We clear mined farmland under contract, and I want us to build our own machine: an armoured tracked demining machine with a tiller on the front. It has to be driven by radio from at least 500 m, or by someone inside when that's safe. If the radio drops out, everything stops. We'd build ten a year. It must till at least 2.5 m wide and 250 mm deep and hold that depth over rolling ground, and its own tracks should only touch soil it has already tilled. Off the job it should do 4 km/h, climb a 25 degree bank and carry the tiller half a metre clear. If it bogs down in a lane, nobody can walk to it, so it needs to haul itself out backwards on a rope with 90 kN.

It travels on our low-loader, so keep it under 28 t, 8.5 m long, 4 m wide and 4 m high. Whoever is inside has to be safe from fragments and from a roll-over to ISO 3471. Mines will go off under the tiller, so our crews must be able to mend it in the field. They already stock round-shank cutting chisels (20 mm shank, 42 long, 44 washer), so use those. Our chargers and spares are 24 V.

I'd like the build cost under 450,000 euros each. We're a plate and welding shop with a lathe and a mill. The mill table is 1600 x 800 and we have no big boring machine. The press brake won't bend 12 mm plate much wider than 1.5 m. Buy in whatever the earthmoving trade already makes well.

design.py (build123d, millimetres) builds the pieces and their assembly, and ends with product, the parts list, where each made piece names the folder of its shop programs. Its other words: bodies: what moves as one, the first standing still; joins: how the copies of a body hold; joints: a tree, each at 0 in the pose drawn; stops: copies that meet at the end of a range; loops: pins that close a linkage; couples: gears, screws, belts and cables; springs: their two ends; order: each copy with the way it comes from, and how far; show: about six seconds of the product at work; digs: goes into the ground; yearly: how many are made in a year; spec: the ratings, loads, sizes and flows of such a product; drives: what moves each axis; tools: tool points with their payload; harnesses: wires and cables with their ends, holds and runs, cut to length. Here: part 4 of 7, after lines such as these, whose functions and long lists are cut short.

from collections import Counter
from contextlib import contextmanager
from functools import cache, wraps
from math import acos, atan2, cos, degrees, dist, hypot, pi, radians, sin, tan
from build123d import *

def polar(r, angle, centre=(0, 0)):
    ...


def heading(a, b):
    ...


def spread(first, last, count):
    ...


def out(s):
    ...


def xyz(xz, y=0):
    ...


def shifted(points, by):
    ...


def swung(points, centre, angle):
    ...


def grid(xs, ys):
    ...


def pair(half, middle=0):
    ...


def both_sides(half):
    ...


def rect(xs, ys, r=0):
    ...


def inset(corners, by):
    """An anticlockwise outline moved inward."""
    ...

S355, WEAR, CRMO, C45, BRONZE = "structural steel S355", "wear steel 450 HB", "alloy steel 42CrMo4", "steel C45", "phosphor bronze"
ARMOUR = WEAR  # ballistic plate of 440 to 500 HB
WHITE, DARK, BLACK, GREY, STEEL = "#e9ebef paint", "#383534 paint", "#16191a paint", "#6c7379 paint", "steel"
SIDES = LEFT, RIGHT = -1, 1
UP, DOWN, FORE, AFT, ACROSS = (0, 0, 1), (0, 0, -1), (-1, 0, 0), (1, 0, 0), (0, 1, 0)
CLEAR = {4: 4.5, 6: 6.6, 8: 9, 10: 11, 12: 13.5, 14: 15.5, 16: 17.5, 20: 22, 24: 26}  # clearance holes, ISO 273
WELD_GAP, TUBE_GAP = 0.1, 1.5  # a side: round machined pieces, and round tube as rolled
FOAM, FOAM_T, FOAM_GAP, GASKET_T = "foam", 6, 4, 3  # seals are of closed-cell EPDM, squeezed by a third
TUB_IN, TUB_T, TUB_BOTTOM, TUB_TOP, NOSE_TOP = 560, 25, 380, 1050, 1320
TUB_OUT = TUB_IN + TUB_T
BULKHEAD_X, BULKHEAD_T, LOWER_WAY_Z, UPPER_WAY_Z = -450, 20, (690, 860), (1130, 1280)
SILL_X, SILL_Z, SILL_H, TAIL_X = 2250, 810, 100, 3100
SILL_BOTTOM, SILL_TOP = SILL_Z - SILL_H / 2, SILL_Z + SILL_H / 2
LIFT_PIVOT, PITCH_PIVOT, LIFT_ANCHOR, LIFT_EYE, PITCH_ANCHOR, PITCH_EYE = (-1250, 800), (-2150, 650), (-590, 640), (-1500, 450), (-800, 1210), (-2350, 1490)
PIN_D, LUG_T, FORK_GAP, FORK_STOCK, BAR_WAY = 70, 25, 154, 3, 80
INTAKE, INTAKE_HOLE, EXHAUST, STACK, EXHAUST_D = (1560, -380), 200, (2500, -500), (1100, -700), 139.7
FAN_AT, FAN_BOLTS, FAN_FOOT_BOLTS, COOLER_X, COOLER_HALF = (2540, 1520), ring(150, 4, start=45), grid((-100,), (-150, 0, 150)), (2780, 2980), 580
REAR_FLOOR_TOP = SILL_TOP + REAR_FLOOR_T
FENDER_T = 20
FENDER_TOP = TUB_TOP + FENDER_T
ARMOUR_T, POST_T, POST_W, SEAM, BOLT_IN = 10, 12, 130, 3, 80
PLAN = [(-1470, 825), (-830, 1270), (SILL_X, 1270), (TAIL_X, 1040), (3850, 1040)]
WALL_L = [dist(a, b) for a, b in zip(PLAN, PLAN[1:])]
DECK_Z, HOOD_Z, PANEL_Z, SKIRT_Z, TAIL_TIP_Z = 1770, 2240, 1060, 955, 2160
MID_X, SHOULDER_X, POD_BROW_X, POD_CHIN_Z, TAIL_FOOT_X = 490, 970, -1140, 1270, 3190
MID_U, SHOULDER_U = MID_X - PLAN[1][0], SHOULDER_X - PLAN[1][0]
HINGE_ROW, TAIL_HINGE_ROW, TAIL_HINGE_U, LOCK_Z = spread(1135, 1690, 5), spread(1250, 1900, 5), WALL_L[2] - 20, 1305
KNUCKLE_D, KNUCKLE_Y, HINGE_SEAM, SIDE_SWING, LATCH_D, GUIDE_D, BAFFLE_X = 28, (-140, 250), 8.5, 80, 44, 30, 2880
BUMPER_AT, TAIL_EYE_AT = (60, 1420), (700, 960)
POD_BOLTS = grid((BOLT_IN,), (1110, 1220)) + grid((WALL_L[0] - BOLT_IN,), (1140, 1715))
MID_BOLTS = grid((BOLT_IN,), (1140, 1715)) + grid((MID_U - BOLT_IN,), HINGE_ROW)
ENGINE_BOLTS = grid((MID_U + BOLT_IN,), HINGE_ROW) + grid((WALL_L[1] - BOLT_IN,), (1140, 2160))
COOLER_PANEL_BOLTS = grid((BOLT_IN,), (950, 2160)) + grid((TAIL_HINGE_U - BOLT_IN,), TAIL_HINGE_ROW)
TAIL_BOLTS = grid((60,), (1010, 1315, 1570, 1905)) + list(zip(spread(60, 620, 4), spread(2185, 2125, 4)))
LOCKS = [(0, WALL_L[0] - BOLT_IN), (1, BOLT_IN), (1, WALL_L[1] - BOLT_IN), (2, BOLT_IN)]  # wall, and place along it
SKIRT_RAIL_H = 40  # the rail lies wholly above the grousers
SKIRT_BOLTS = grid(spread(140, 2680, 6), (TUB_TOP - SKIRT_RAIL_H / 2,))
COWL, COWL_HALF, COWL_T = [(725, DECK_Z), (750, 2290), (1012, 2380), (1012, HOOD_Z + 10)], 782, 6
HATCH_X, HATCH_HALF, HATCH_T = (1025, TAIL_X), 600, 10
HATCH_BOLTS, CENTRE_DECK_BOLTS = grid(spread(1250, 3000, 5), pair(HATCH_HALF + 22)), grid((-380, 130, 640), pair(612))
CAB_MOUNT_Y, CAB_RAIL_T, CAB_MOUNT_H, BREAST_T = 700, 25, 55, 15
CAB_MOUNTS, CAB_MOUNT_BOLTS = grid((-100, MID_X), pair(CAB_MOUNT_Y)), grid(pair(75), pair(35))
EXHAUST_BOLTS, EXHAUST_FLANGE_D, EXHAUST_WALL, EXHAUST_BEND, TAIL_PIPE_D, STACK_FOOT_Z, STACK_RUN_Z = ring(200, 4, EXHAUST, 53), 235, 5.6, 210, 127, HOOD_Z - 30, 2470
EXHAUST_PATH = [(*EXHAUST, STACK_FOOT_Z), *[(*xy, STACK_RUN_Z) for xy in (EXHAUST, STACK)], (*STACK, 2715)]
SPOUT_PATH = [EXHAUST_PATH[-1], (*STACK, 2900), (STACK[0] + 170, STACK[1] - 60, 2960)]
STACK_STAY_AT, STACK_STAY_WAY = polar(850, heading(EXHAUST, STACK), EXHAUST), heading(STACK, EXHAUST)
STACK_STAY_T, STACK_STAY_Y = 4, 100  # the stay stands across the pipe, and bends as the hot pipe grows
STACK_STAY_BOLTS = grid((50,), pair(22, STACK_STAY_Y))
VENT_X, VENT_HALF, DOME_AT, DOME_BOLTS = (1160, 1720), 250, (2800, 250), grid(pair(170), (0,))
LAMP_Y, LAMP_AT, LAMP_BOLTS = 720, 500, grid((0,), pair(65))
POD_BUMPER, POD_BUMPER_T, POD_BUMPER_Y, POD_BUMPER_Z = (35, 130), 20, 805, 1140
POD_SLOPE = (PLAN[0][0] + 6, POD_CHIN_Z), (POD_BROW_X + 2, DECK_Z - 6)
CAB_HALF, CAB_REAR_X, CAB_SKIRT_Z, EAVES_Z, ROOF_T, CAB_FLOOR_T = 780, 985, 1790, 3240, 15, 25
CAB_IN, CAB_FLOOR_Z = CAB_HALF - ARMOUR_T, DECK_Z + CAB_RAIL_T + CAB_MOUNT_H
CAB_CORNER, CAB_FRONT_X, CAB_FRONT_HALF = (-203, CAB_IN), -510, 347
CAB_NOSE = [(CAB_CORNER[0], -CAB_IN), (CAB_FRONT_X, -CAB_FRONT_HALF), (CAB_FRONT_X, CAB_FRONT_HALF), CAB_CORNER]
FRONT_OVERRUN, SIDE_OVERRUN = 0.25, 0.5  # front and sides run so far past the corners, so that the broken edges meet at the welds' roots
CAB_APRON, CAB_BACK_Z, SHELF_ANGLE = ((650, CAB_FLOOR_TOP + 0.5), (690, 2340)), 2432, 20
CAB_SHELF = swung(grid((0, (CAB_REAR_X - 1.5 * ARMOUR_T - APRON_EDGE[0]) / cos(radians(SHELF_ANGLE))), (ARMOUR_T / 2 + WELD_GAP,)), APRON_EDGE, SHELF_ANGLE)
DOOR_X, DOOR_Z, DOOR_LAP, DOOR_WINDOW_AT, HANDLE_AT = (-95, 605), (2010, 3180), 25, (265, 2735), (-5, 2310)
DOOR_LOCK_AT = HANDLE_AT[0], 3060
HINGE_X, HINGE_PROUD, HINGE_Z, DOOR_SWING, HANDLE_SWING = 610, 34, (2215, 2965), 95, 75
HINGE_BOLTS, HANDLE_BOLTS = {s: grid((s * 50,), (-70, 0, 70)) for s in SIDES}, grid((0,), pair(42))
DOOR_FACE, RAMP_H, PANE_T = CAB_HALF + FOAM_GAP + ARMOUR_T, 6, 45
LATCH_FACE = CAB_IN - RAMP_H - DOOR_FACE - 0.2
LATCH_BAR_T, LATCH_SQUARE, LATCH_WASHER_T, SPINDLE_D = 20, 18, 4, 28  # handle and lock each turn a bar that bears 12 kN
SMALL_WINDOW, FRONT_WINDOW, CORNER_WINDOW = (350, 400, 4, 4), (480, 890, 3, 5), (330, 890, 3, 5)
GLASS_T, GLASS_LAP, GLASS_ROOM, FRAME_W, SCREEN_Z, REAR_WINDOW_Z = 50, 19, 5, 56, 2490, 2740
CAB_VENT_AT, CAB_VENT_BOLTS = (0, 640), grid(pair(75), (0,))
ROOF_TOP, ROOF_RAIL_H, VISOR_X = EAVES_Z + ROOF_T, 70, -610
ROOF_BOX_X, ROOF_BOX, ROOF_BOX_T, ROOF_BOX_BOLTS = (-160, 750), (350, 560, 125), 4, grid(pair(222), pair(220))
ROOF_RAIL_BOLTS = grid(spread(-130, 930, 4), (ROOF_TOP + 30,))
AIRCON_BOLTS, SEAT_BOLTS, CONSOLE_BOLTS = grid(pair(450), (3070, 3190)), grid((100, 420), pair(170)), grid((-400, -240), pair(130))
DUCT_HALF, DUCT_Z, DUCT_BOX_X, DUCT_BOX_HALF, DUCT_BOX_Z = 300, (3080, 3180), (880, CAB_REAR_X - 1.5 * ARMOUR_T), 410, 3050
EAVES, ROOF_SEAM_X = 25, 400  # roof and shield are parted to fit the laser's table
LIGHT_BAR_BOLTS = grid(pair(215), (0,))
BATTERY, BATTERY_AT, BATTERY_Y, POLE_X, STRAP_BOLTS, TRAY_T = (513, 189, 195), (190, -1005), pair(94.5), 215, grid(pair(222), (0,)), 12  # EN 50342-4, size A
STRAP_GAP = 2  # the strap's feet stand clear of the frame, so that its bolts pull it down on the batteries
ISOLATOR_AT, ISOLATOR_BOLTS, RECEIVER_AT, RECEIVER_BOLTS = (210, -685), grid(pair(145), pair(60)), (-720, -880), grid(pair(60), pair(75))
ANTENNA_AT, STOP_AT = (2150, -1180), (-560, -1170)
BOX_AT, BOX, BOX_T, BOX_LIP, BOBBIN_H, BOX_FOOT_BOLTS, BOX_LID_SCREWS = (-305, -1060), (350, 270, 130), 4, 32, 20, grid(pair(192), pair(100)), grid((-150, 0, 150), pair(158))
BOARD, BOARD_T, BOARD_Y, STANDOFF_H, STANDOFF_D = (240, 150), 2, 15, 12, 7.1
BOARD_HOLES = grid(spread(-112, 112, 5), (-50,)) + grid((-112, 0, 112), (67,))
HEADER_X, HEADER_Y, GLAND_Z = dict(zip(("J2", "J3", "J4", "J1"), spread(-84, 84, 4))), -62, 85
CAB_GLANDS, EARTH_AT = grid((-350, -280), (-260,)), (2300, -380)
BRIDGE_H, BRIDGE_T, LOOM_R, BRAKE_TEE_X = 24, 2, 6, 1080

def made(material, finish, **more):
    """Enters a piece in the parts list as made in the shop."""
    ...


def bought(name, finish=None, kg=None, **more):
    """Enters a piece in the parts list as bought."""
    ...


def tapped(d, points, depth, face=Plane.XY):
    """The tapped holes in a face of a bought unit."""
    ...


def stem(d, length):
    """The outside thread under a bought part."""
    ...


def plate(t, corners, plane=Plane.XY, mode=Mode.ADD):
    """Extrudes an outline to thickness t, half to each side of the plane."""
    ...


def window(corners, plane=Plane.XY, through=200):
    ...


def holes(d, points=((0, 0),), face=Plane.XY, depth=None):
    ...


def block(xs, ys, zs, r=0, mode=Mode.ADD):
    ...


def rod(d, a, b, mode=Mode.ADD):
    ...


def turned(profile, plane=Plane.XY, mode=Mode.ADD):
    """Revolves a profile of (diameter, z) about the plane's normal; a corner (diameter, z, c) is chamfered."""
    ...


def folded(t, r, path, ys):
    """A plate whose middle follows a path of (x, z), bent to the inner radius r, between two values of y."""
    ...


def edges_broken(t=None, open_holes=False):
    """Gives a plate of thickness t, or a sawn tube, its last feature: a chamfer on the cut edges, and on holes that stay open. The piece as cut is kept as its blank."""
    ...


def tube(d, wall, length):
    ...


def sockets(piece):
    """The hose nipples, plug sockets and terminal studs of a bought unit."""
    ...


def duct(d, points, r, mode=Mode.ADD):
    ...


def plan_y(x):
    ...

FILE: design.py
@made(ARMOUR, WHITE)
@edges_broken(ARMOUR_T)
def make_pod_wall():
    with BuildPart() as p:
        plate(ARMOUR_T, [(PLAN[0][0], FENDER_TOP), (BULKHEAD_X + 20, FENDER_TOP), (BULKHEAD_X + 20, DECK_Z - ARMOUR_T), (POD_BROW_X - 6, DECK_Z - ARMOUR_T), (PLAN[0][0], POD_CHIN_Z)])
        holes(BAR_WAY, [PITCH_ANCHOR])  # for the boring bar and the pin's end
    return p.part


@made(ARMOUR, WHITE)
def make_pod_nose():
    with BuildPart() as p:
        plate(ARMOUR_T, rect((TUB_OUT + ARMOUR_T, PLAN[0][1] - 1), (FENDER_TOP, POD_CHIN_Z - 3)))
    return p.part


@made(S355, WHITE)
def make_pod_bumper():  # keeps brush off the pod panel's front edge
    proud, half = POD_BUMPER[0], POD_BUMPER[1] / 2
    with BuildPart() as p:
        plate(POD_BUMPER_T, [(0, -half), (0, half), (-proud, half, 15), (-proud, -half, 15)])
    return p.part


@made(ARMOUR, WHITE)
@edges_broken(ARMOUR_T)
def make_pod_slope():
    length, inner = dist(*POD_SLOPE), TUB_OUT + ARMOUR_T
    with BuildPart() as p:
        plate(ARMOUR_T, [(0, inner), (length, inner), (length, plan_y(POD_BROW_X) - 3), (0, PLAN[0][1])])
        holes(8, shifted(LAMP_BOLTS, (LAMP_AT, LAMP_Y)))
        holes(40, [(LAMP_AT, LAMP_Y)])
    return p.part


@made(S355, WHITE)
def make_lamp_hood():
    with BuildPart() as p:
        folded(COWL_T, 10, [(-110, 0), (-110, 150), (110, 150), (110, 0)], (0, 135))
        window([(135, 110), (135, 0), (55, 0)], Plane.YZ, 300)
    return p.part


@bought("LED work lamp 24 V 40 W", "#d8dde2 plastic", 0.9)
def make_work_lamp():
    with BuildPart() as p:
        block(pair(45), pair(80), (0, 6), 10)
        plate(100, [(-45, 6), (45, 6), (45, 90, 8), (15, 105, 8)], Plane.XZ)
        sockets("Work lamp")
        holes(CLEAR[8], LAMP_BOLTS)
    return p.part


def pod_deck():
    brow, cowl = POD_BROW_X + 7, COWL[0][0] + 40
    plate(ARMOUR_T, [(brow, TUB_OUT), (cowl, TUB_OUT), (cowl, COWL_HALF + ARMOUR_T), (MID_X + 5, COWL_HALF + ARMOUR_T), (MID_X + 5, PLAN[1][1]), PLAN[1], (brow, plan_y(brow))])
    holes(10, [p for p in CENTRE_DECK_BOLTS if p[1] > 0])


@made(ARMOUR, WHITE)
@edges_broken(ARMOUR_T)
def make_left_pod_deck():
    with BuildPart() as p:
        pod_deck()
        holes(25, [(STOP_AT[0], -STOP_AT[1])])
    return p.part


@made(ARMOUR, WHITE)
@edges_broken(ARMOUR_T)
def make_right_pod_deck():
    with BuildPart() as p:
        pod_deck()
    return p.part


@made(ARMOUR, WHITE)
@edges_broken(BREAST_T)
def make_breast_plate():
    with BuildPart() as p:
        plate(BREAST_T, rect(pair(TUB_OUT), (NOSE_TOP, DECK_Z)))
    return p.part


@made(ARMOUR, WHITE)
@edges_broken(HATCH_T)
def make_centre_deck():
    with BuildPart() as p:
        plate(HATCH_T, rect((BULKHEAD_X, COWL[0][0] - 20), pair(635), 10))
        holes(CLEAR[10], CENTRE_DECK_BOLTS)
        holes(50, CAB_GLANDS)
    return p.part


SHOULDER = polar(ARMOUR_T / 2, -45, (MID_X + 5, DECK_Z)), polar(ARMOUR_T / 2, -45, (SHOULDER_X - 5, HOOD_Z))


@made(ARMOUR, WHITE)
@edges_broken(ARMOUR_T)
def make_shoulder_plate():
    with BuildPart() as p:
        plate(ARMOUR_T, rect((0, dist(*SHOULDER)), (COWL_HALF + ARMOUR_T, PLAN[1][1])))
    return p.part


def side_deck():
    front = polar(ARMOUR_T / 2, -45, SHOULDER[1])[0]
    plate(ARMOUR_T, [(front, HATCH_HALF), (TAIL_X, HATCH_HALF), PLAN[3], PLAN[2], (front, PLAN[2][1])])
    holes(10, [p for p in HATCH_BOLTS if p[1] > 0])
    for x in spread(1100, 1640, 10) + spread(2340, 2700, 7):  # cooling air
        window(rect(pair(15, x), (700, 1090), 14))


@made(ARMOUR, WHITE)
@edges_broken(ARMOUR_T)
def make_left_side_deck():
    with BuildPart() as p:
        side_deck()
        holes(25, [(ANTENNA_AT[0], -ANTENNA_AT[1])])
    return p.part


@made(ARMOUR, WHITE)
@edges_broken(ARMOUR_T)
def make_right_side_deck():
    with BuildPart() as p:
        side_deck()
    return p.part


@made(S355, WHITE)
def make_cowl():
    with BuildPart() as p:
        folded(COWL_T, 12, [polar(0.2, 90, COWL[0]), *COWL[1:]], pair(COWL_HALF))
    return p.part


@made(ARMOUR, WHITE)
@edges_broken(ARMOUR_T)
def make_cowl_cheek():
    with BuildPart() as p:
        plate(ARMOUR_T, [(712, DECK_Z), (SHOULDER_X, DECK_Z), (SHOULDER_X, HOOD_Z), (1022, HOOD_Z), (1022, 2392, 10), (740, 2297, 15)])
    return p.part


@made(ARMOUR, WHITE)
@edges_broken(HATCH_T)
def make_engine_hatch():
    with BuildPart() as p:
        plate(HATCH_T, rect(HATCH_X, pair(HATCH_HALF + 45), 20))
        holes(CLEAR[10], HATCH_BOLTS)
        holes(INTAKE_HOLE, [INTAKE])
        holes(140, [DOME_AT])
        holes(160, [EXHAUST])
        holes(10, EXHAUST_BOLTS + shifted(DOME_BOLTS, DOME_AT) + swung(STACK_STAY_BOLTS, STACK_STAY_AT, STACK_STAY_WAY))
        window(rect((VENT_X[0] + 120, VENT_X[1] - 60), (-180, 2 * VENT_HALF - 220), 30))
        for x in spread(1850, 2330, 9):  # cooling air
            window(rect(pair(15, x), (-330, 500), 14))
    return p.part


@made(S355, WHITE)
@edges_broken(COWL_T)
def make_vent_hood():
    with BuildPart() as p:
        folded(COWL_T, 12, [polar(COWL_T / 2 * cos(pi / 4), 90, (VENT_X[0], 0)), polar(125, 45, polar(COWL_T / 2 * cos(pi / 4), 90, (VENT_X[0], 0))), (VENT_X[1], 100), (VENT_X[1], 0)], pair(VENT_HALF))
    return p.part


@made(S355, WHITE)
@edges_broken(COWL_T)
def make_filler_guard():
    rise = COWL_T / 2
    with BuildPart() as p:
        folded(COWL_T, 12, both_sides([(75, 60 + rise), (135, rise), (190, rise)]), pair(110))
        holes(CLEAR[10], DOME_BOLTS)
    return p.part


def exhaust_pipe(path):
    with BuildPart() as p:
        duct(EXHAUST_D, path, EXHAUST_BEND)
        duct(EXHAUST_D - 2 * EXHAUST_WALL, path, EXHAUST_BEND, Mode.SUBTRACT)
    return p.part


@made("mild steel S235", BLACK)
def make_exhaust_stack():
    return exhaust_pipe(EXHAUST_PATH)


@made("mild steel S235", BLACK)
def make_stack_spout():  # butt-welded on, as the bender can't lay two bends so close
    return exhaust_pipe(SPOUT_PATH)


@made(S355, BLACK)
def make_stack_flange():
    with BuildPart() as p:
        tube(EXHAUST_FLANGE_D, (EXHAUST_FLANGE_D - EXHAUST_D) / 2 - WELD_GAP, ARMOUR_T)
        holes(CLEAR[10], shifted(EXHAUST_BOLTS, (-EXHAUST[0], -EXHAUST[1])))
    return p.part


@made(S355, BLACK)
def make_stack_stay():
    t, run = STACK_STAY_T, STACK_RUN_Z - HOOD_Z - HATCH_T
    with BuildPart() as p:
        folded(t, 6, [(0, 250), (0, t / 2), (70, t / 2)], pair(40, STACK_STAY_Y))
        rod(EXHAUST_D + 2 * WELD_GAP, (-t, 0, run), (t, 0, run), Mode.SUBTRACT)
        holes(CLEAR[10], STACK_STAY_BOLTS)
    return p.part


def post(zs, bolts, u, width=POST_W, door=False):
    """A flat post behind a panel, tapped for its bolts; or behind a door, with holes for its guides and a slot for its latch."""
    with BuildPart() as p:
        plate(POST_T, rect(pair(width / 2), zs))
        holes(GUIDE_D + 2 if door else 12, [(x - u, z) for x, z in bolts if abs(x - u) < width / 2])
        if door:
            window(rect(pair(25), pair(10, LOCK_Z), 4))
    return p.part


@made(S355, WHITE)
def make_nose_post():
    return post((FENDER_TOP, POD_CHIN_Z - 10), POD_BOLTS, BOLT_IN, width=100)


@made(S355, WHITE)
def make_pod_post():
    return post((FENDER_TOP, DECK_Z - ARMOUR_T), POD_BOLTS + [(LOCKS[0][1], LOCK_Z)], LOCKS[0][1])


@made(S355, WHITE)
def make_deck_post():
    return post((FENDER_TOP, DECK_Z - ARMOUR_T), MID_BOLTS, BOLT_IN, door=True)


@made(S355, WHITE)
def make_engine_post():
    return post((FENDER_TOP, HOOD_Z - ARMOUR_T), ENGINE_BOLTS, LOCKS[2][1], door=True)


@made(S355, WHITE)
def make_cooler_post():
    return post((REAR_FLOOR_TOP, HOOD_Z - ARMOUR_T), COOLER_PANEL_BOLTS, BOLT_IN, door=True)


@made(S355, WHITE)
@edges_broken(ARMOUR_T)
def make_tail_post():
    with BuildPart() as p:
        plate(ARMOUR_T, rect(pair(POST_W / 2), (REAR_FLOOR_TOP, HOOD_Z - ARMOUR_T)))
    return p.part


@made(S355, DARK)
def make_cooler_baffle():  # keeps hot air from coming back to the fan
    with BuildPart() as p:
        plate(COWL_T, rect((COOLER_HALF + 4, plan_y(BAFFLE_X) - 4), (REAR_FLOOR_TOP, HOOD_Z - ARMOUR_T)))
        window(rect((0, 710), (0, 1000), 30))  # hoses to the winch
    return p.part


@made(S355, WHITE)
def make_cab_bearer():
    with BuildPart() as p:
        plate(FENDER_T, rect((BULKHEAD_X + BREAST_T, MID_X - ARMOUR_T / 2), (1560, DECK_Z - ARMOUR_T)))
    return p.part


@made(S355, WHITE)
def make_cab_knee():  # carries the bearer's front end, in line with the breast plate
    wall, top = TUB_OUT + ARMOUR_T, DECK_Z - ARMOUR_T
    with BuildPart() as p:
        plate(BREAST_T, [(wall, 1460), (CAB_MOUNT_Y + 40, 1540, 30), (CAB_MOUNT_Y + 100, top), (wall, top)])
    return p.part


@made(S355, DARK)
@edges_broken(CAB_RAIL_T)
def make_cab_rail():
    with BuildPart() as p:
        plate(CAB_RAIL_T, rect((CAB_MOUNTS[0][0] - 100, MID_X + 100), pair(60, CAB_MOUNT_Y), 20))
        holes(16, [q for at in CAB_MOUNTS if at[1] > 0 for q in shifted(CAB_MOUNT_BOLTS, at)])
    return p.part


def knuckle(ys, neck):
    rod(KNUCKLE_D, (0, ys[0], ARMOUR_T), (0, ys[1], ARMOUR_T))
    plate(abs(ys[1] - ys[0]), [(12, ARMOUR_T), (-12, ARMOUR_T), *neck], Plane.XZ.offset(-sum(ys) / 2))


def knuckle_notches(u, row):
    for s in SIDES:
        window(rect(pair(KNUCKLE_D / 2 + 2, u), (row[2] + s * (KNUCKLE_Y[0] + 53), row[2] - s * (KNUCKLE_Y[1] + 53)), 4))


def flush_hinge():
    """The pin lies in the seam, along y; the door is on +x, and z points out."""
    post_face = ARMOUR_T / 2
    with BuildPart() as p:
        block((post_face, 21), pair(300), (-70, -17))
        for y in KNUCKLE_Y:
            for s in SIDES:
                knuckle((y + s * 25.2, y + s * 50), [(-5, -11), (post_face, -11), (post_face, -17), (21, -17), (21, -1), (14, -1)])
            rod(16, (0, y - 40, ARMOUR_T), (0, y + 40, ARMOUR_T))
    return p.part


def leaf_bolts(row):
    return [(BOLT_IN, z - row[2]) for z in row]


def flush_leaf(row):
    with BuildPart() as p:
        block((25, BOLT_IN + 25), pair(row[-1] - row[2] + 22), (-15, 0))
        for y in KNUCKLE_Y:
            knuckle(pair(25, y), [(-6, -8), (7, -10), (12, -15), (25, -15), (25, 0), (14, 0)])
        holes(16.1, [(0, ARMOUR_T)], Plane.XZ)
        holes(12, leaf_bolts(row))
    return p.part


SHORT_HINGE, LONG_HINGE = (f"weld-on flush door hinge {length} for 300 kg, with stop and hold-open detent" for length in (600, 700))
PANEL_LATCH = "weld-in quarter-turn latch with sprung cam, detents and square key socket"


@bought(SHORT_HINGE, WHITE, 4.9, material=S355)
def make_short_hinge():
    return flush_hinge()


@bought(SHORT_HINGE, WHITE, 6.4, threads=tapped(12, leaf_bolts(HINGE_ROW), 15))
def make_short_hinge_leaf():
    return flush_leaf(HINGE_ROW)


@bought(LONG_HINGE, WHITE, 4.9, material=S355)
def make_long_hinge():
    return flush_hinge()


@bought(LONG_HINGE, WHITE, 7.3, threads=tapped(12, leaf_bolts(TAIL_HINGE_ROW), 15))
def make_long_hinge_leaf():
    return flush_leaf(TAIL_HINGE_ROW)


@bought(PANEL_LATCH, "zinc steel", 0.25, material=S355)
def make_latch_housing():
    with BuildPart() as p:
        turned([(14.1, -9), (LATCH_D, -9), (LATCH_D, 0), (52, 0), (52, 12, 4), (26.1, 12), (26.1, 0), (14.1, 0)])
    return p.part


@bought(PANEL_LATCH, "zinc steel", 0.1)
def make_latch_cam():
    grip = -ARMOUR_T - POST_T - 0.1
    with BuildPart() as p:
        turned([(0, grip), (14, grip), (14, 0.1), (26, 0.1), (26, 12), (0, 12)])
        block(pair(8), pair(20), (grip - 8, grip), 4)
        block(pair(7), pair(7), (4, 12), mode=Mode.SUBTRACT)
    return p.part


@made(C45, "zinc steel")
def make_door_guide():  # takes the shut door's weight off the hinge
    with BuildPart() as p:
        turned([(0, 0), (GUIDE_D, 0, 0.5), (GUIDE_D, 10), (20, 22), (0, 22)])
        holes(12)
    return p.part


@made(S355, DARK)
@edges_broken(POST_T)
def make_skirt_rail():
    with BuildPart() as p:
        plate(POST_T, rect((20, 2900), (TUB_TOP - SKIRT_RAIL_H, TUB_TOP)))
        holes(12, SKIRT_BOLTS)
    return p.part


@made(ARMOUR, WHITE)
@edges_broken(ARMOUR_T)
def make_skirt():
    with BuildPart() as p:
        plate(ARMOUR_T, [(SEAM, SKIRT_Z + 20), (2815, SKIRT_Z + 20), (2730, PANEL_Z - SEAM), (SEAM, PANEL_Z - SEAM)])
        holes(CLEAR[12], SKIRT_BOLTS)
    return p.part


@made(ARMOUR, WHITE)
@edges_broken(ARMOUR_T)
def make_pod_panel():
    end, brow = WALL_L[0] - SEAM, dist(PLAN[0], (POD_BROW_X, plan_y(POD_BROW_X)))
    with BuildPart() as p:
        plate(ARMOUR_T, [(0, SKIRT_Z + 20), (110, SKIRT_Z + 20), (150, TUB_TOP), (end, TUB_TOP), (end, DECK_Z), (brow, DECK_Z, 20), (0, POD_CHIN_Z, 20)])
        holes(CLEAR[12], POD_BOLTS + [(LOCKS[0][1], LOCK_Z)])
    return p.part


@made(ARMOUR, WHITE)
@edges_broken(ARMOUR_T)
def make_mid_panel():
    with BuildPart() as p:
        plate(ARMOUR_T, rect((SEAM, MID_U - HINGE_SEAM), (PANEL_Z, DECK_Z), 10))
        knuckle_notches(MID_U, HINGE_ROW)
        holes(CLEAR[12], MID_BOLTS)
        holes(LATCH_D + 0.6, [(LOCKS[1][1], LOCK_Z)])
    return p.part


@made(ARMOUR, WHITE)
@edges_broken(ARMOUR_T)
def make_engine_panel():
    start, end = MID_U + HINGE_SEAM, WALL_L[1] - SEAM
    with BuildPart() as p:
        plate(ARMOUR_T, [(start, PANEL_Z, 10), (2735, PANEL_Z, 20), (2940, SILL_TOP + 5, 20), (end, SILL_TOP + 5, 10), (end, HOOD_Z, 10), (SHOULDER_U, HOOD_Z, 30), (start, DECK_Z, 10)])
        knuckle_notches(MID_U, HINGE_ROW)
        holes(CLEAR[12], ENGINE_BOLTS)
        holes(LATCH_D + 0.6, [(LOCKS[2][1], LOCK_Z)])
    return p.part


@made(ARMOUR, WHITE)
@edges_broken(ARMOUR_T)
def make_cooler_panel():
    with BuildPart() as p:
        plate(ARMOUR_T, rect((SEAM, TAIL_HINGE_U - HINGE_SEAM), (SILL_TOP + 5, HOOD_Z), 10))
        knuckle_notches(TAIL_HINGE_U, TAIL_HINGE_ROW)
        holes(CLEAR[12], COOLER_PANEL_BOLTS)
        holes(LATCH_D + 0.6, [(LOCKS[3][1], LOCK_Z)])
    return p.part


@bought("panel screw lock M12 with square key socket", "zinc steel", 0.15, threads=stem(12, 25))
def make_panel_lock():
    with BuildPart() as p:
        turned([(0, -25), (12, -25), (12, 0), (52, 0), (52, 12, 4), (0, 12)])
        block(pair(7), pair(7), (4, 12), mode=Mode.SUBTRACT)
    return p.part


TAIL = [(0, REAR_FLOOR_TOP), (TAIL_FOOT_X - TAIL_X, REAR_FLOOR_TOP), (WALL_L[3], TAIL_TIP_Z), (0, HOOD_Z)]
TAIL_SKIN = shifted(inset(TAIL, ARMOUR_T / 2 + 1), (TAIL_X, 0))
TAIL_HALF = PLAN[3][1] - POST_T


@made(S355, WHITE)
@edges_broken(POST_T)
def make_tail_rib():
    with BuildPart() as p:
        plate(POST_T, TAIL)
        window([(120, 1180, 20), (590, 2075, 30), (120, 2125, 30)])
        holes(12, TAIL_BOLTS)
    return p.part


@made(ARMOUR, WHITE)
@edges_broken(ARMOUR_T)
def make_tail_panel():
    with BuildPart() as p:
        plate(ARMOUR_T, [(max(u, SEAM), z, 8) for u, z in TAIL])
        holes(CLEAR[12], TAIL_BOLTS)
        holes(10, [BUMPER_AT])
    return p.part


@bought("rubber bumper 70 x 40, M10 stud", BLACK, 0.2, threads=stem(10, 9))
def make_tail_bumper():
    with BuildPart() as p:
        turned([(0, -9), (10, -9), (10, 0), (70, 0), (60, 40, 8), (0, 40)])
    return p.part


@made(ARMOUR, WHITE)
@edges_broken(ARMOUR_T)
def make_tail_top():
    with BuildPart() as p:
        plate(ARMOUR_T, rect((0, dist(*TAIL_SKIN[2:])), pair(TAIL_HALF)))
    return p.part


@made(ARMOUR, WHITE)
@edges_broken(ARMOUR_T)
def make_tail_grille():
    with BuildPart() as p:
        plate(ARMOUR_T, rect((0, dist(*TAIL_SKIN[1:3]) - 8), pair(TAIL_HALF)))
        with BuildSketch(), Locations(*grid(spread(420, 1330, 14), (-620, 0, 620))):
            SlotOverall(560, 36, rotation=90)
        extrude(amount=ARMOUR_T, both=True, mode=Mode.SUBTRACT)
        window(rect((60, 200), (540, 690), 30))  # hoses to the winch
    return p.part


# ---- Cab ----
def cab_plan(by, rear):
    """The outline of the cab's walls in plan, moved out from their inner faces."""
    half = [(rear - by, CAB_IN), CAB_CORNER, (CAB_FRONT_X, CAB_FRONT_HALF)]
    return inset(half + [(x, -y) for x, y in half[::-1]], -by)


def screen_planes():
    """The outer faces of the three front windows, in the machine's frame."""
    middles = [(polar(ARMOUR_T, heading(a, b) + 90, polar(dist(a, b) / 2, heading(a, b), a)), heading(b, a)) for a, b in zip(CAB_NOSE, CAB_NOSE[1:])]
    return [Plane(lay((*xy, SCREEN_Z), (*polar(1, angle), 0), UP)) for xy, angle in middles]


def opening(size, by=0, r=10):
    return rect(pair(size[0] / 2 + by), pair(size[1] / 2 + by), r)


def grille_lugs(size):
    return grid((0,), pair(size[1] / 2 + FRAME_W + 22)) * (size != SMALL_WINDOW)


def window_bolts(size):
    w, h = (v / 2 + FRAME_W - 17 for v in size[:2])
    return grid(spread(-w, w, size[2]), pair(h)) + grid(pair(w), spread(-h, h, size[3])[1:-1]) + grille_lugs(size)


def window_blank(size, t):
    plate(t, opening(size, FRAME_W))
    for u, v in grille_lugs(size):
        plate(t, rect(pair(45, u), pair(24, v)))


def window_cut(size, face):
    window(opening(size), face, 3 * ARMOUR_T)
    holes(10, window_bolts(size), face, 1.5 * ARMOUR_T)


@made(ARMOUR, WHITE)
def make_cab_floor():
    with BuildPart() as p:
        plate(CAB_FLOOR_T, cab_plan(0, 660))
        holes(CLEAR[20], CAB_MOUNTS)
        holes(12, SEAT_BOLTS + CONSOLE_BOLTS)
        holes(25, CAB_GLANDS)
    return p.part


def screen_wall(width, size):
    with BuildPart() as p:
        plate(ARMOUR_T, rect(pair(width / 2), (CAB_SKIRT_Z - SCREEN_Z, EAVES_Z - SCREEN_Z)), Plane.XY.offset(-ARMOUR_T / 2))
        window_cut(size, Plane.XY)
        holes(60, [CAB_VENT_AT])
        holes(8, shifted(CAB_VENT_BOLTS, CAB_VENT_AT))
    return p.part


@made(ARMOUR, WHITE)
@edges_broken(ARMOUR_T)
def make_front_wall():
    return screen_wall(2 * (CAB_FRONT_HALF + FRONT_OVERRUN), FRONT_WINDOW)


@made(ARMOUR, WHITE)
@edges_broken(ARMOUR_T)
def make_corner_wall():
    return screen_wall(dist(*CAB_NOSE[:2]), CORNER_WINDOW)


@bought("armoured cab vent 60 with splinter baffle", GREY, 1.6)
def make_cab_vent():
    with BuildPart() as p:
        block(pair(92), pair(50), (0, 6), 12)
        plate(110, [(-45, 6), (48, 6), (35, 50, 15), (-45, 50)], Plane.YZ)
        block(pair(45), (-45, 30), (6, 40), mode=Mode.SUBTRACT)
        holes(60, depth=10)
        holes(CLEAR[8], CAB_VENT_BOLTS)
    return p.part


@made(ARMOUR, WHITE)
@edges_broken(ARMOUR_T)
def make_cab_side():
    front = CAB_CORNER[0] - SIDE_OVERRUN
    with BuildPart() as p:
        plate(ARMOUR_T, [(front, CAB_SKIRT_Z), (-170, CAB_SKIRT_Z), (-120, CAB_FLOOR_Z - 8, 30), (490, CAB_FLOOR_Z - 8, 30), (540, CAB_SKIRT_Z), (660, CAB_SKIRT_Z), (702, 2335, 20),
                         (CAB_REAR_X, 2428), (CAB_REAR_X, EAVES_Z), (front, EAVES_Z)])
        window(rect((DOOR_X[0] + DOOR_LAP, DOOR_X[1] - DOOR_LAP), (DOOR_Z[0] + DOOR_LAP, DOOR_Z[1] - DOOR_LAP), 45))
        holes(10, [q for z in HINGE_Z for q in shifted(HINGE_BOLTS[RIGHT], (HINGE_X, z))])
    return p.part


REAR_WINDOW = Plane((CAB_REAR_X - 5, 0, REAR_WINDOW_Z), ACROSS, AFT)


@made(ARMOUR, WHITE)
def make_cab_apron():  # apron and shelf are two plates, as the brake can't bend armour so wide
    with BuildPart() as p:
        plate(ARMOUR_T, rect((0, dist(*CAB_APRON)), pair(CAB_IN)))
    return p.part


@made(ARMOUR, WHITE)
def make_cab_shelf():
    with BuildPart() as p:
        plate(ARMOUR_T, rect((0, dist(*CAB_SHELF)), pair(CAB_IN)))
    return p.part


@made(ARMOUR, WHITE)
def make_cab_back():
    with BuildPart() as p:
        plate(ARMOUR_T, rect(pair(CAB_IN), (CAB_BACK_Z, EAVES_Z)), Plane.YZ.offset(CAB_REAR_X - ARMOUR_T))
        window_cut(SMALL_WINDOW, REAR_WINDOW)
        holes(CLEAR[12], AIRCON_BOLTS, Plane.YZ)
        window(rect(pair(DUCT_HALF), DUCT_Z, 30), Plane.YZ.offset(CAB_REAR_X))
    return p.part


@made(ARMOUR, WHITE)
def make_duct_baffle():
    with BuildPart() as p:
        plate(ARMOUR_T, rect(pair(DUCT_BOX_HALF), (DUCT_BOX_Z - ARMOUR_T, EAVES_Z)))
    return p.part


@made(ARMOUR, WHITE)
def make_duct_sill():
    with BuildPart() as p:
        plate(ARMOUR_T, rect(DUCT_BOX_X, pair(DUCT_BOX_HALF)))
    return p.part


@made(ARMOUR, WHITE)
def make_duct_web():
    with BuildPart() as p:
        plate(ARMOUR_T, rect(DUCT_BOX_X, (DUCT_BOX_Z, EAVES_Z)))
    return p.part


def light_bars():
    return [aim((*tuple(face.origin - face.z_dir * 30)[:2], ROOF_TOP), UP, face.x_dir) for face in screen_planes()]


@made(ARMOUR, WHITE)
@edges_broken(ROOF_T)
def make_rear_roof():
    with BuildPart() as p:
        plate(ROOF_T, rect((ROOF_SEAM_X, CAB_REAR_X + 45), pair(CAB_IN + EAVES)))
    return p.part


@made(ARMOUR, WHITE)
@edges_broken(ROOF_T)
def make_front_roof():
    with BuildPart() as p:
        plate(ROOF_T, cab_plan(EAVES, ROOF_SEAM_X))
        holes(8, [tuple(point(at, *q))[:2] for at in light_bars() for q in LIGHT_BAR_BOLTS])
        holes(30, [tuple(at.position)[:2] for at in light_bars()])
    return p.part


@made(S355, WHITE)
def make_roof_rail():
    with BuildPart() as p:
        plate(POST_T, rect((CAB_CORNER[0] + 20, CAB_REAR_X), (ROOF_TOP, ROOF_TOP + ROOF_RAIL_H - 16)))
        holes(12, ROOF_RAIL_BOLTS)
    return p.part


def roof_shield(xs):
    """Lies along its own y."""
    top, half, foot = ROOF_TOP + ROOF_RAIL_H + COWL_T / 2, CAB_IN + COWL_T / 2, ROOF_TOP + 4
    folded(COWL_T, 10, [(-half, foot), (-half, top), (half, top), (half, foot)], xs)
    holes(CLEAR[12], ROOF_RAIL_BOLTS, Plane.YZ)
    holes(6, [(v, x + u) for x in ROOF_BOX_X for u, v in ROOF_BOX_BOLTS], Plane.XY.offset(top))


@made(S355, WHITE)
@edges_broken(COWL_T)
def make_front_roof_shield():
    with BuildPart() as p:
        roof_shield((VISOR_X, ROOF_SEAM_X - 1))
        for s in SIDES:
            window([(s * 370, VISOR_X), (s * 720, -260), (s * 720, CAB_CORNER[0]), (s * 800, CAB_CORNER[0]), (s * 800, VISOR_X)], Plane.XY.offset(ROOF_TOP))
    return p.part


@made(S355, WHITE)
@edges_broken(COWL_T)
def make_rear_roof_shield():
    with BuildPart() as p:
        roof_shield((ROOF_SEAM_X + 1, CAB_REAR_X))
    return p.part


@made(S355, WHITE)
@edges_broken(ROOF_BOX_T)
def make_roof_box():
    length, width, height = ROOF_BOX
    with BuildPart() as p:
        folded(ROOF_BOX_T, 8, both_sides([(length / 2 - 2, height - 2), (length / 2 - 2, 2), (length / 2 + 62, 2)]), pair(width / 2))
        holes(CLEAR[6], ROOF_BOX_BOLTS)
    return p.part


@made(S355, WHITE)
def make_roof_box_end():
    half, top = ROOF_BOX[0] / 2 - 4, ROOF_BOX[2] - 4
    with BuildPart() as p:
        plate(4, [(-half, 2), (half, 2), (half, top, 8), (-half, top, 8)])
    return p.part


@bought("LED light bar 24 V 36 W", BLACK, 1.4)
def make_light_bar():
    with BuildPart() as p:
        block(pair(230), pair(20), (0, 6), 8)
        block(pair(195), pair(28), (6, 60), 6)
        sockets("Light bar")
        holes(CLEAR[8], LIGHT_BAR_BOLTS)
    return p.part


@made(ARMOUR, WHITE)
@edges_broken(ARMOUR_T)
def make_cab_door():
    with BuildPart() as p:
        plate(ARMOUR_T, rect(DOOR_X, DOOR_Z, 70))
        window_cut(SMALL_WINDOW, Plane((*DOOR_WINDOW_AT, 0), AFT, UP))
        holes(10, [q for z in HINGE_Z for q in shifted(HINGE_BOLTS[LEFT], (HINGE_X, z))] + shifted(HANDLE_BOLTS, HANDLE_AT))
        holes(30, [HANDLE_AT])
        holes(LATCH_D + 0.6, [DOOR_LOCK_AT])
    return p.part


@made(FOAM, "black rubber")
def make_door_seal():
    with BuildPart() as p:
        plate(FOAM_T, rect((DOOR_X[0] + 6, DOOR_X[1] - 6), (DOOR_Z[0] + 6, DOOR_Z[1] - 6), 64))
        window(rect((DOOR_X[0] + 20, DOOR_X[1] - 20), (DOOR_Z[0] + 20, DOOR_Z[1] - 20), 50))
    return p.part


def pane(size):
    with BuildPart() as p:
        plate(PANE_T, opening(size, GLASS_LAP))
    return p.part


def pane_gasket(size):
    with BuildPart() as p:
        plate(GASKET_T, opening(size, GLASS_LAP + GLASS_ROOM))
        window(opening(size, 3))
    return p.part


def window_box(size):
    with BuildPart() as p:
        window_blank(size, GLASS_T)
        window(opening(size, GLASS_LAP + GLASS_ROOM))
        holes(CLEAR[10], window_bolts(size))
    return p.part


def window_frame(size, columns=1, rows=1):
    """Clamps a pane; with columns and rows it is the grille as well."""
    bar, rail = 36, 70
    w, h = (size[0] + bar) / columns, (size[1] + rail) / rows
    with BuildPart() as p:
        window_blank(size, ARMOUR_T)
        with BuildSketch(), GridLocations(w, h, columns, rows):
            RectangleRounded(w - bar, h - rail, 10)
        extrude(amount=ARMOUR_T, both=True, mode=Mode.SUBTRACT)
        holes(CLEAR[10], window_bolts(size))
    return p.part


GLASS = dict(finish="#1d2a2c glass", material="glass")


@bought("laminated armour glass 388 x 438 x 45", kg=19, **GLASS)
def make_small_pane():
    return pane(SMALL_WINDOW)


@bought("laminated armour glass 518 x 928 x 45", kg=53, **GLASS)
def make_front_pane():
    return pane(FRONT_WINDOW)


@bought("laminated armour glass 368 x 928 x 45", kg=38, **GLASS)
def make_corner_pane():
    return pane(CORNER_WINDOW)


@made(FOAM, "black rubber")
def make_small_pane_gasket():
    return pane_gasket(SMALL_WINDOW)


@made(FOAM, "black rubber")
def make_front_pane_gasket():
    return pane_gasket(FRONT_WINDOW)


@made(FOAM, "black rubber")
def make_corner_pane_gasket():
    return pane_gasket(CORNER_WINDOW)


@made(S355, WHITE)
@edges_broken(GLASS_T)
def make_small_window_box():
    return window_box(SMALL_WINDOW)


@made(S355, WHITE)
@edges_broken(GLASS_T)
def make_front_window_box():
    return window_box(FRONT_WINDOW)


@made(S355, WHITE)
@edges_broken(GLASS_T)
def make_corner_window_box():
    return window_box(CORNER_WINDOW)


@made(ARMOUR, WHITE)
@edges_broken(ARMOUR_T)
def make_small_window_frame():
    return window_frame(SMALL_WINDOW)


@made(ARMOUR, WHITE)
@edges_broken(ARMOUR_T)
def make_front_window_frame():
    return window_frame(FRONT_WINDOW, columns=4, rows=2)


@made(ARMOUR, WHITE)
@edges_broken(ARMOUR_T)
def make_corner_window_frame():
    return window_frame(CORNER_WINDOW, columns=3, rows=2)


HINGE, HANDLE = "bolt-on armoured door hinge 200 with stop and hold-open detent", "armoured door lever handle with rose and detent"


@bought(HINGE, WHITE, 2.6)
def make_fixed_hinge_leaf():
    with BuildPart() as p:
        block((22, 72), pair(98), (0, 20), 8)
        for s in SIDES:
            block((0, 30), (s * 50.2, s * 98), (17, 36))
            block((22, 36), (s * 50.2, s * 98), (0, 36))
            rod(36, (0, s * 50.2, HINGE_PROUD), (0, s * 98, HINGE_PROUD))
        rod(18, (0, -60, HINGE_PROUD), (0, 60, HINGE_PROUD))
        holes(CLEAR[10], HINGE_BOLTS[RIGHT])
    return p.part


@bought(HINGE, WHITE, 1.8)
def make_door_hinge_leaf():
    with BuildPart() as p:
        block((-100, -22), pair(98), (DOOR_FACE - CAB_HALF, 24), 8)
        block((-30, 0), pair(50), (17, 36))
        rod(36, (0, -50, HINGE_PROUD), (0, 50, HINGE_PROUD))
        holes(18.1, [(0, HINGE_PROUD)], Plane.XZ)
        holes(CLEAR[10], HINGE_BOLTS[LEFT])
    return p.part


@bought(HANDLE, BLACK, 0.4)
def make_handle_rose():
    with BuildPart() as p:
        block(pair(28), pair(58), (0, 10), 26)
        holes(SPINDLE_D + 0.1)
        holes(CLEAR[10], HANDLE_BOLTS)
    return p.part


SPINDLE_END = Plane.XY.offset(LATCH_FACE - LATCH_BAR_T + 0.5)
SPINDLE_THREAD = tapped(10, [(0, 0)], -30, SPINDLE_END)


def latch_spindle(top):
    rod(SPINDLE_D, (0, 0, LATCH_FACE), (0, 0, top))
    block(pair(LATCH_SQUARE / 2), pair(LATCH_SQUARE / 2), (SPINDLE_END.origin.Z, LATCH_FACE))
    holes(10, face=SPINDLE_END, depth=30)


def door_handle(s):
    """The lever is cranked downward."""
    lever = [(-22, -22, 20), (12, -22, 10), (80, 40, 20), (290, 40, 12), (290, 72, 12), (66, 72, 40), (10, 22, 10), (-22, 22, 20)]
    with BuildPart() as p:
        latch_spindle(50)
        rod(40, (0, 0, 10), (0, 0, 18))  # this collar bears on the rose
        plate(16, [(u, s * v, r) for u, v, r in lever], Plane.XY.offset(50))
    return p.part


@bought(HANDLE, WHITE, 1.5, threads=SPINDLE_THREAD)
def make_left_door_handle():
    return door_handle(LEFT)


@bought(HANDLE, WHITE, 1.5, threads=SPINDLE_THREAD)
def make_right_door_handle():
    return door_handle(RIGHT)


DOOR_LOCK = "weld-in armoured door lock with spindle, detents and square key socket"


@bought(DOOR_LOCK, "zinc steel", 0.2, material=S355)
def make_lock_housing():
    with BuildPart() as p:
        turned([(SPINDLE_D + 0.1, -ARMOUR_T), (LATCH_D, -ARMOUR_T), (LATCH_D, 0), (52, 0), (52, 12, 4), (36.1, 12), (36.1, 0), (SPINDLE_D + 0.1, 0)])
    return p.part


@bought(DOOR_LOCK, "zinc steel", 0.25, threads=SPINDLE_THREAD)
def make_lock_spindle():
    with BuildPart() as p:
        latch_spindle(0)
        rod(36, (0, 0, 0), (0, 0, 12))
        block(pair(7), pair(7), (4, 12), mode=Mode.SUBTRACT)
    return p.part


@made(S355, GREY)
def make_latch_bar():
    """Its nose rides up the ramp, its heel bears on the door, and its grip opens it from inside."""
    with BuildPart() as p:
        plate(LATCH_BAR_T, [(-100, -18, 10), (-60, -18), (-14, -32, 10), (-14, -160, 12), (14, -160, 12), (14, -32, 10), (70, -18, 10), (70, 18, 10), (0, 34, 60), (-60, 18), (-100, 18, 10)])
        window(rect(pair(LATCH_SQUARE / 2 + 0.2), pair(LATCH_SQUARE / 2 + 0.2)))
    return p.part


@made(S355, WHITE)
def make_latch_heel():  # takes the bar's leverage off its spindle
    with BuildPart() as p:
        plate(LATCH_BAR_T, rect((-30, 70), pair(30), 12))
        holes(SPINDLE_D + 2)
    return p.part

@made(S355, WHITE)
def make_latch_ramp():  # draws the door onto its seal, and stops the bar
    with BuildPart() as p:
        plate(LUG_T, [(-34, 0), (95, 0), (95, 2), (18, RAMP_H), (-18.1, RAMP_H), (-18.1, 16), (-34, 16)])
    return p.part


@bought("roll-over cab isolator M20, 30 kN working load, with a steel core captive to 200 kN", BLACK, 5, threads=tapped(20, [(0, 0)], 42, Plane.XY.offset(CAB_MOUNT_H)))
def make_cab_isolator():  # each bears 5 kN at rest, 13 kN in a hard stop, and 80 kN of pull with 40 kN of shear in a roll to ISO 3471
    with BuildPart() as p:
        block(pair(98), pair(58), (0, 16), 20)
        turned([(0, 16), (112, 16), (112, 42, 4), (80, 42), (80, CAB_MOUNT_H), (0, CAB_MOUNT_H)])
        holes(CLEAR[16], CAB_MOUNT_BOLTS)
        holes(20, face=Plane.XY.offset(CAB_MOUNT_H), depth=42)
    return p.part


AIRCON_FACE = Plane.YZ.offset(CAB_REAR_X - 5)


@bought("cab air conditioner 24 V 600 W, rear wall type", "#c3c8ce paint", 48, threads=tapped(12, AIRCON_BOLTS, -22, AIRCON_FACE))
def make_air_conditioner():
    with BuildPart() as p:
        plate(1160, [(CAB_REAR_X - 5, 3020), (1480, 3020, 30), (1480, 3280, 50), (1045, 3280), (1045, 3230), (CAB_REAR_X - 5, 3230)], Plane.XZ)
        for z in spread(3070, 3210, 6):
            block((1470, 1480), pair(500), pair(7, z), mode=Mode.SUBTRACT)
            for s in SIDES:
                block((1170, 1420), (s * 570, s * 580), pair(7, z), mode=Mode.SUBTRACT)
        block((DUCT_BOX_X[0] + 20, CAB_REAR_X), (DUCT_HALF - 75, DUCT_HALF - 35), pair(25, sum(DUCT_Z) / 2))  # terminal box
        sockets("Air conditioner")
        holes(12, AIRCON_BOLTS, AIRCON_FACE, 22)
    return p.part


@bought("low suspension seat with four-point harness", "#26282b plastic", 45)
def make_seat():  # the driver's eyes are 980 above the floor, 80 under the windows' tops
    with BuildPart() as p:
        block((70, 450), pair(195), (0, 12), 15)
        block((130, 390), pair(140), (12, 110), 30)
        plate(480, [(20, 110, 30), (500, 110, 40), (590, 730, 30), (490, 745, 30), (420, 205, 40), (20, 235, 50)], Plane.XZ)
        plate(260, [(500, 720), (575, 710), (600, 990, 30), (515, 1000, 30)], Plane.XZ)
        holes(CLEAR[12], SEAT_BOLTS, depth=12)
    return p.part


@bought("CAN operator console 24 V with display, two joysticks, two-pole mode key, restart button and two-channel stop button", "#33373c plastic", 22)
def make_console():  # the knees go under its desk, and the feet beside its column
    with BuildPart() as p:
        block((-425, -215), pair(155), (0, 12), 15)
        block((-370, -270), pair(80), (12, 600), 15)
        block((-400, -100), pair(300), (600, 660), 30)
        plate(300, [(-390, 655), (-340, 655), (-390, 830), (-425, 820)], Plane.XZ)  # shows ground speed, rotor speed, depth, fuel and oil
        for s in SIDES:
            turned([(0, 0), (60, 0), (22, 40), (22, 70), (42, 90), (42, 150, 10), (0, 150)], Plane((-150, s * 235, 660)))
        turned([(0, 0), (24, 0), (24, 20), (44, 20), (44, 34, 5), (0, 34)], Plane((-160, 100, 660)))
        sockets("Console")
        holes(CLEAR[12], CONSOLE_BOLTS, depth=12)
    return p.part


# ---- Electrics and hose fittings ----
@bought("lead-acid battery 12 V 120 Ah with M10 stud terminals and nuts", "#202326 plastic", 33)
def make_battery():
    length, width, height = BATTERY
    with BuildPart() as p:
        block(pair(length / 2), pair(width / 2), (0, height), 8)
        sockets("Battery")
    return p.part


@made(S355, DARK)
def make_battery_frame():
    with BuildPart() as p:
        plate(TRAY_T, rect(pair(242), pair(BATTERY[0] / 2 + 25), 15))
        window(rect(pair(BATTERY[1] + 0.3), pair(BATTERY[0] / 2 + 0.3), 6))
        holes(8, STRAP_BOLTS)
    return p.part


@made(S355, DARK)
def make_battery_strap():
    side, top = BATTERY[1] + 11, BATTERY[2] - TRAY_T - STRAP_GAP + 2
    with BuildPart() as p:
        folded(4, 6, both_sides([(side, top), (side, 2), (side + 40, 2)]), pair(25))
        holes(CLEAR[8], STRAP_BOLTS)
    return p.part


@bought("battery isolator switch 24 V 250 A with negative bus bar, and fuses of 20 A (controls) and 40 A (cab)", "#202326 plastic", 2.6)
def make_isolator():
    """The bus bar joins both earth studs and the minus pins of both sockets."""
    with BuildPart() as p:
        block(pair(160), pair(72), (0, 6), 10)
        block(pair(160), pair(45), (6, 90), 10)
        rod(50, (-120, 0, 90), (-120, 0, 105))
        block(pair(35, -120), pair(6), (105, 130), 4)
        sockets("Isolator")
        holes(CLEAR[8], ISOLATOR_BOLTS)
    return p.part


@bought("radio control receiver 2.4 GHz, 1000 m, 24 V, CAN, with two stop contacts that open when the link is lost", "#d9a521 plastic", 1.2)
def make_radio_receiver():
    with BuildPart() as p:
        block(pair(80), pair(90), (0, 6), 10)
        block(pair(80), pair(60), (6, 70), 10)
        sockets("Radio receiver")
        holes(CLEAR[8], RECEIVER_BOLTS)
    return p.part


@bought("rod antenna 2.4 GHz on a spring foot, M25 stem, SMA socket", "#202326 plastic", 0.4, threads=stem(25, 18))
def make_antenna():  # in sight of an operator behind the machine
    with BuildPart() as p:
        turned([(0, -18), (25, -18), (25, 0), (80, 0), (70, 40, 10), (28, 40), (28, 120), (16, 130), (14, 420, 3), (0, 420)])
        sockets("Antenna")
    return p.part


@bought("two-channel emergency stop button 24 V 2 A, M25 stem, M12 socket", "#c0281e plastic", 0.1, threads=stem(25, 35))
def make_stop_button():
    with BuildPart() as p:
        turned([(0, -35), (25, -35), (25, 0), (34, 0), (34, 10), (22, 10), (22, 20), (40, 20), (40, 32, 4), (0, 32)])
        sockets("Stop button")
    return p.part


@bought("rubber buffer 30 x 20, M8 stud and M8 socket", BLACK, 0.04, threads=stem(8, 16) + tapped(8, [(0, 0)], 10, Plane.XY.offset(BOBBIN_H)))
def make_box_buffer():
    with BuildPart() as p:
        turned([(0, -16), (8, -16), (8, 0), (30, 0), (30, BOBBIN_H), (0, BOBBIN_H)])
        holes(8, face=Plane.XY.offset(BOBBIN_H), depth=10)
    return p.part


@made(S355, GREY)
def make_control_box():
    """Lies along its own y; z = 0 is the inside of its floor."""
    length, width, height = BOX
    side, top = (width + BOX_T) / 2, height - BOX_T / 2
    with BuildPart() as p:
        folded(BOX_T, 6, both_sides([(side, -BOX_T / 2), (side, top), (side + BOX_LIP, top)]), pair(length / 2))
        holes(STANDOFF_D, [(-y - BOARD_Y, x) for x, y in BOARD_HOLES])
        holes(4, [(y, x) for x, y in BOX_LID_SCREWS])
        holes(25, grid(HEADER_X.values(), (GLAND_Z,)), Plane.YZ.offset(-width / 2), BOX_T)
    return p.part


@made(S355, GREY)
def make_control_box_end():
    half = BOX[1] / 2
    with BuildPart() as p:
        plate(BOX_T, [(-half, 0, 6), (half, 0, 6), (half, BOX[2]), (-half, BOX[2])])
    return p.part


@made(S355, GREY)
def make_control_box_foot():
    with BuildPart() as p:
        plate(BOX_T, rect(pair(BOX_FOOT_BOLTS[-1][0] + 15), pair(12), 6))
        holes(CLEAR[8], grid(pair(BOX_FOOT_BOLTS[-1][0]), (0,)))
    return p.part


def box_top(t, hole):
    plate(t, rect(pair(BOX[0] / 2), pair(BOX[1] / 2 + BOX_LIP), 6))
    holes(hole, BOX_LID_SCREWS)


@made(FOAM, "black rubber")
def make_control_box_gasket():  # the lid squeezes it to the height of the spacers
    with BuildPart() as p:
        box_top(3, 9)
        window(rect(pair(BOX[0] / 2 - 14), pair(BOX[1] / 2 - 4), 6))
    return p.part


@made(S355, GREY)
def make_control_box_lid():
    with BuildPart() as p:
        box_top(2, CLEAR[4])
    return p.part


@made("FR4", "green plastic")
def make_control_board():
    with BuildPart() as p:
        block(pair(BOARD[0] / 2), pair(BOARD[1] / 2), (0, BOARD_T))
        holes(4.3, BOARD_HOLES)
    return p.part


@bought("STANDOFF M4x12")
def make_standoff():
    with BuildPart() as p:
        turned([(4, 0), (STANDOFF_D, 0), (STANDOFF_D, STANDOFF_H), (4, STANDOFF_H)])
    return p.part


def cable_gland(bore):
    with BuildPart() as p:
        turned([(18, -10), (25, -10), (25, 0), (30, 0), (30, 28, 4), (bore, 28), (bore, 12), (18, 12)])
        with BuildSketch():
            RegularPolygon(16.5, 6, major_radius=False)
            Circle(12, mode=Mode.SUBTRACT)
        extrude(amount=6)
    return p.part


@bought("cable gland M25 x 1.5 with seal for 8", "black plastic", 0.03, threads=stem(25, 10))
def make_cable_gland_8():
    return cable_gland(8)


@bought("cable gland M25 x 1.5 with seal for 11", "black plastic", 0.03, threads=stem(25, 10))
def make_cable_gland_11():
    return cable_gland(11)


@bought("cable gland M25 x 1.5 with seal for 14", "black plastic", 0.03, threads=stem(25, 10))
def make_cable_gland_14():
    return cable_gland(14)


@bought("cable gland M25 x 1.5 with seal for 15", "black plastic", 0.03, threads=stem(25, 10))
def make_cable_gland_15():
    return cable_gland(15)


@bought("cable gland M25 x 1.5 with seal for 16", "black plastic", 0.03, threads=stem(25, 10))
def make_cable_gland_16():
    return cable_gland(16)


@bought("cable bush 50", "black rubber", 0.01, material="rubber EPDM")
def make_cable_bush():
    with BuildPart() as p:
        turned([(42, -HATCH_T, 1), (50, -HATCH_T), (50, 0), (60, 0), (60, 4, 1), (42, 4, 2)])
    return p.part


@made(S355, DARK)
def make_tie_bridge():
    with BuildPart() as p:
        folded(BRIDGE_T, 3, both_sides([(20, BRIDGE_H - BRIDGE_T / 2), (20, BRIDGE_T / 2), (40, BRIDGE_T / 2)]), pair(7))
    return p.part


def clamp_lanes(d):
    return grid(pair(d / 2 + 8), (d / 2 + 12,))


def twin_clamp(d):
    with BuildPart() as p:
        block(pair(15), pair(d + 15), (0, d + 22), 3)
        rod(13, (0, 0, d + 22), (0, 0, d + 27))
        holes(d, clamp_lanes(d), Plane.YZ)
    return p.part


@bought("twin hose clamp DIN 3015-3, 20, with weld plate", "#2f6b3a plastic", 0.15, material=S355)
def make_hose_clamp_20():
    return twin_clamp(20)


@bought("twin hose clamp DIN 3015-3, 28, with weld plate", "#2f6b3a plastic", 0.2, material=S355)
def make_hose_clamp_28():
    return twin_clamp(28)


@bought("weld-on earth stud M10 with nut", STEEL, 0.05, material=S355)
def make_earth_stud():
    with BuildPart() as p:
        sockets("Earth stud")
    return p.part


@bought("weld-on hydraulic tee block G1/4", STEEL, 0.5, material=S355)
def make_brake_tee():
    with BuildPart() as p:
        block(pair(20), pair(20), (0, 40))
        sockets("Brake tee")
    return p.part


# ---- Assembly: each step places its copies and says where they come from, what carries them and how they are joined ----
PLACES, BODIES, JOINS, STEPS = {}, {"hull": []}, [], [[]]
JOINTS, STOPS, LOOPS, COUPLES, SPRINGS, DRIVES, HARNESSES = [], [], [], [], [], [], []


def lay(origin, x_dir, y_dir):
    return Plane(origin, x_dir, Vector(x_dir).cross(Vector(y_dir))).location


def aim(origin, z_dir, x_dir=None):
    return Plane(origin=origin, x_dir=x_dir, z_dir=z_dir).location


def upright(y, xz=(0, 0), angle=0):
    """For a plate drawn in side view."""
    return Pos(xyz(xz, y)) * Rot(90, 0, 0) * Rot(0, 0, angle)


def level(z, s=RIGHT, x=0, y=0):
    """For a plate drawn in plan; it is turned over for the left side."""
    return lay((x, s * y, z), AFT, out(s))


def athwart(x, s=RIGHT, y=0, z=0):
    """For a plate drawn in end view."""
    return lay((x, s * y, z), out(s), UP)


def sloping(a, b, s=RIGHT):
    """For a plate whose x runs from a to b in side view."""
    return lay(xyz(a), xyz(polar(1, heading(a, b))), out(s))


def outward(xz, s, y=0):
    """For a round piece whose z points out of the machine's side."""
    return aim(xyz(xz, s * y), out(s), AFT)


def point(at, *local):
    return (at * Pos(*local)).position


def place(piece, at, body="hull"):
    known, new = PLACES.setdefault(piece, []), at if isinstance(at, list) else [at]
    copies = [f"{piece}-{len(known) + k + 1}" for k in range(len(new))]
    known.extend(new)
    BODIES.setdefault(body, []).extend(copies)
    return copies


def step(copies, way, travel):
    how = {"in_place": way} if isinstance(way, str) else {"path": way} if isinstance(way, list) else {"from": way, "travel": travel}
    STEPS[-1].append({"put": list(copies), **how})


def put(piece, at, way, body="hull", travel=1500, **joins):
    copies = place(piece, at, body)
    step(copies, way, travel)
    JOINS.extend([copy, other, kind] for kind, others in joins.items() for copy in copies for other in others)
    return copies


def unit(parts, at, way, travel=1500):
    """Puts the parts of one bought unit, each on its own body, in one step."""
    copies = [place(piece, at, body)[0] for piece, body in parts]
    step(copies, way, travel)
    return copies


def fasten(piece, at, points, height, way, body="hull", singly=False, via=(), then=()):
    """Screws in the holes of a placed piece, their heads so high above its sketch plane. Each is brought in by the points via, or all by the moves then."""
    way, travel = Vector(way).normalized(), int(piece.rpartition("x")[2]) + 5
    seats = [aim(point(at, *p) + way * height, way) for p in points]
    for some in seats if singly or via else [seats]:
        stations = via and [some.position + way * travel, *map(Vector, via)]
        moves = [*then, *[b - a for a, b in zip(stations, stations[1:])]]
        put(piece, some, [way * travel, *moves] if moves else tuple(way), body, travel)


@contextmanager
def group(name, way, travel=3000):
    STEPS.append([])
    yield
    steps = STEPS.pop()
    STEPS[-1].append({"group": name, "steps": steps})
    step(["@" + name], way, travel)


def joint(name, kind, on, moves, at, axis, **more):
    JOINTS.append({"name": name, "type": kind, "on": on, "moves": moves, "at": at, "axis": axis, **more})
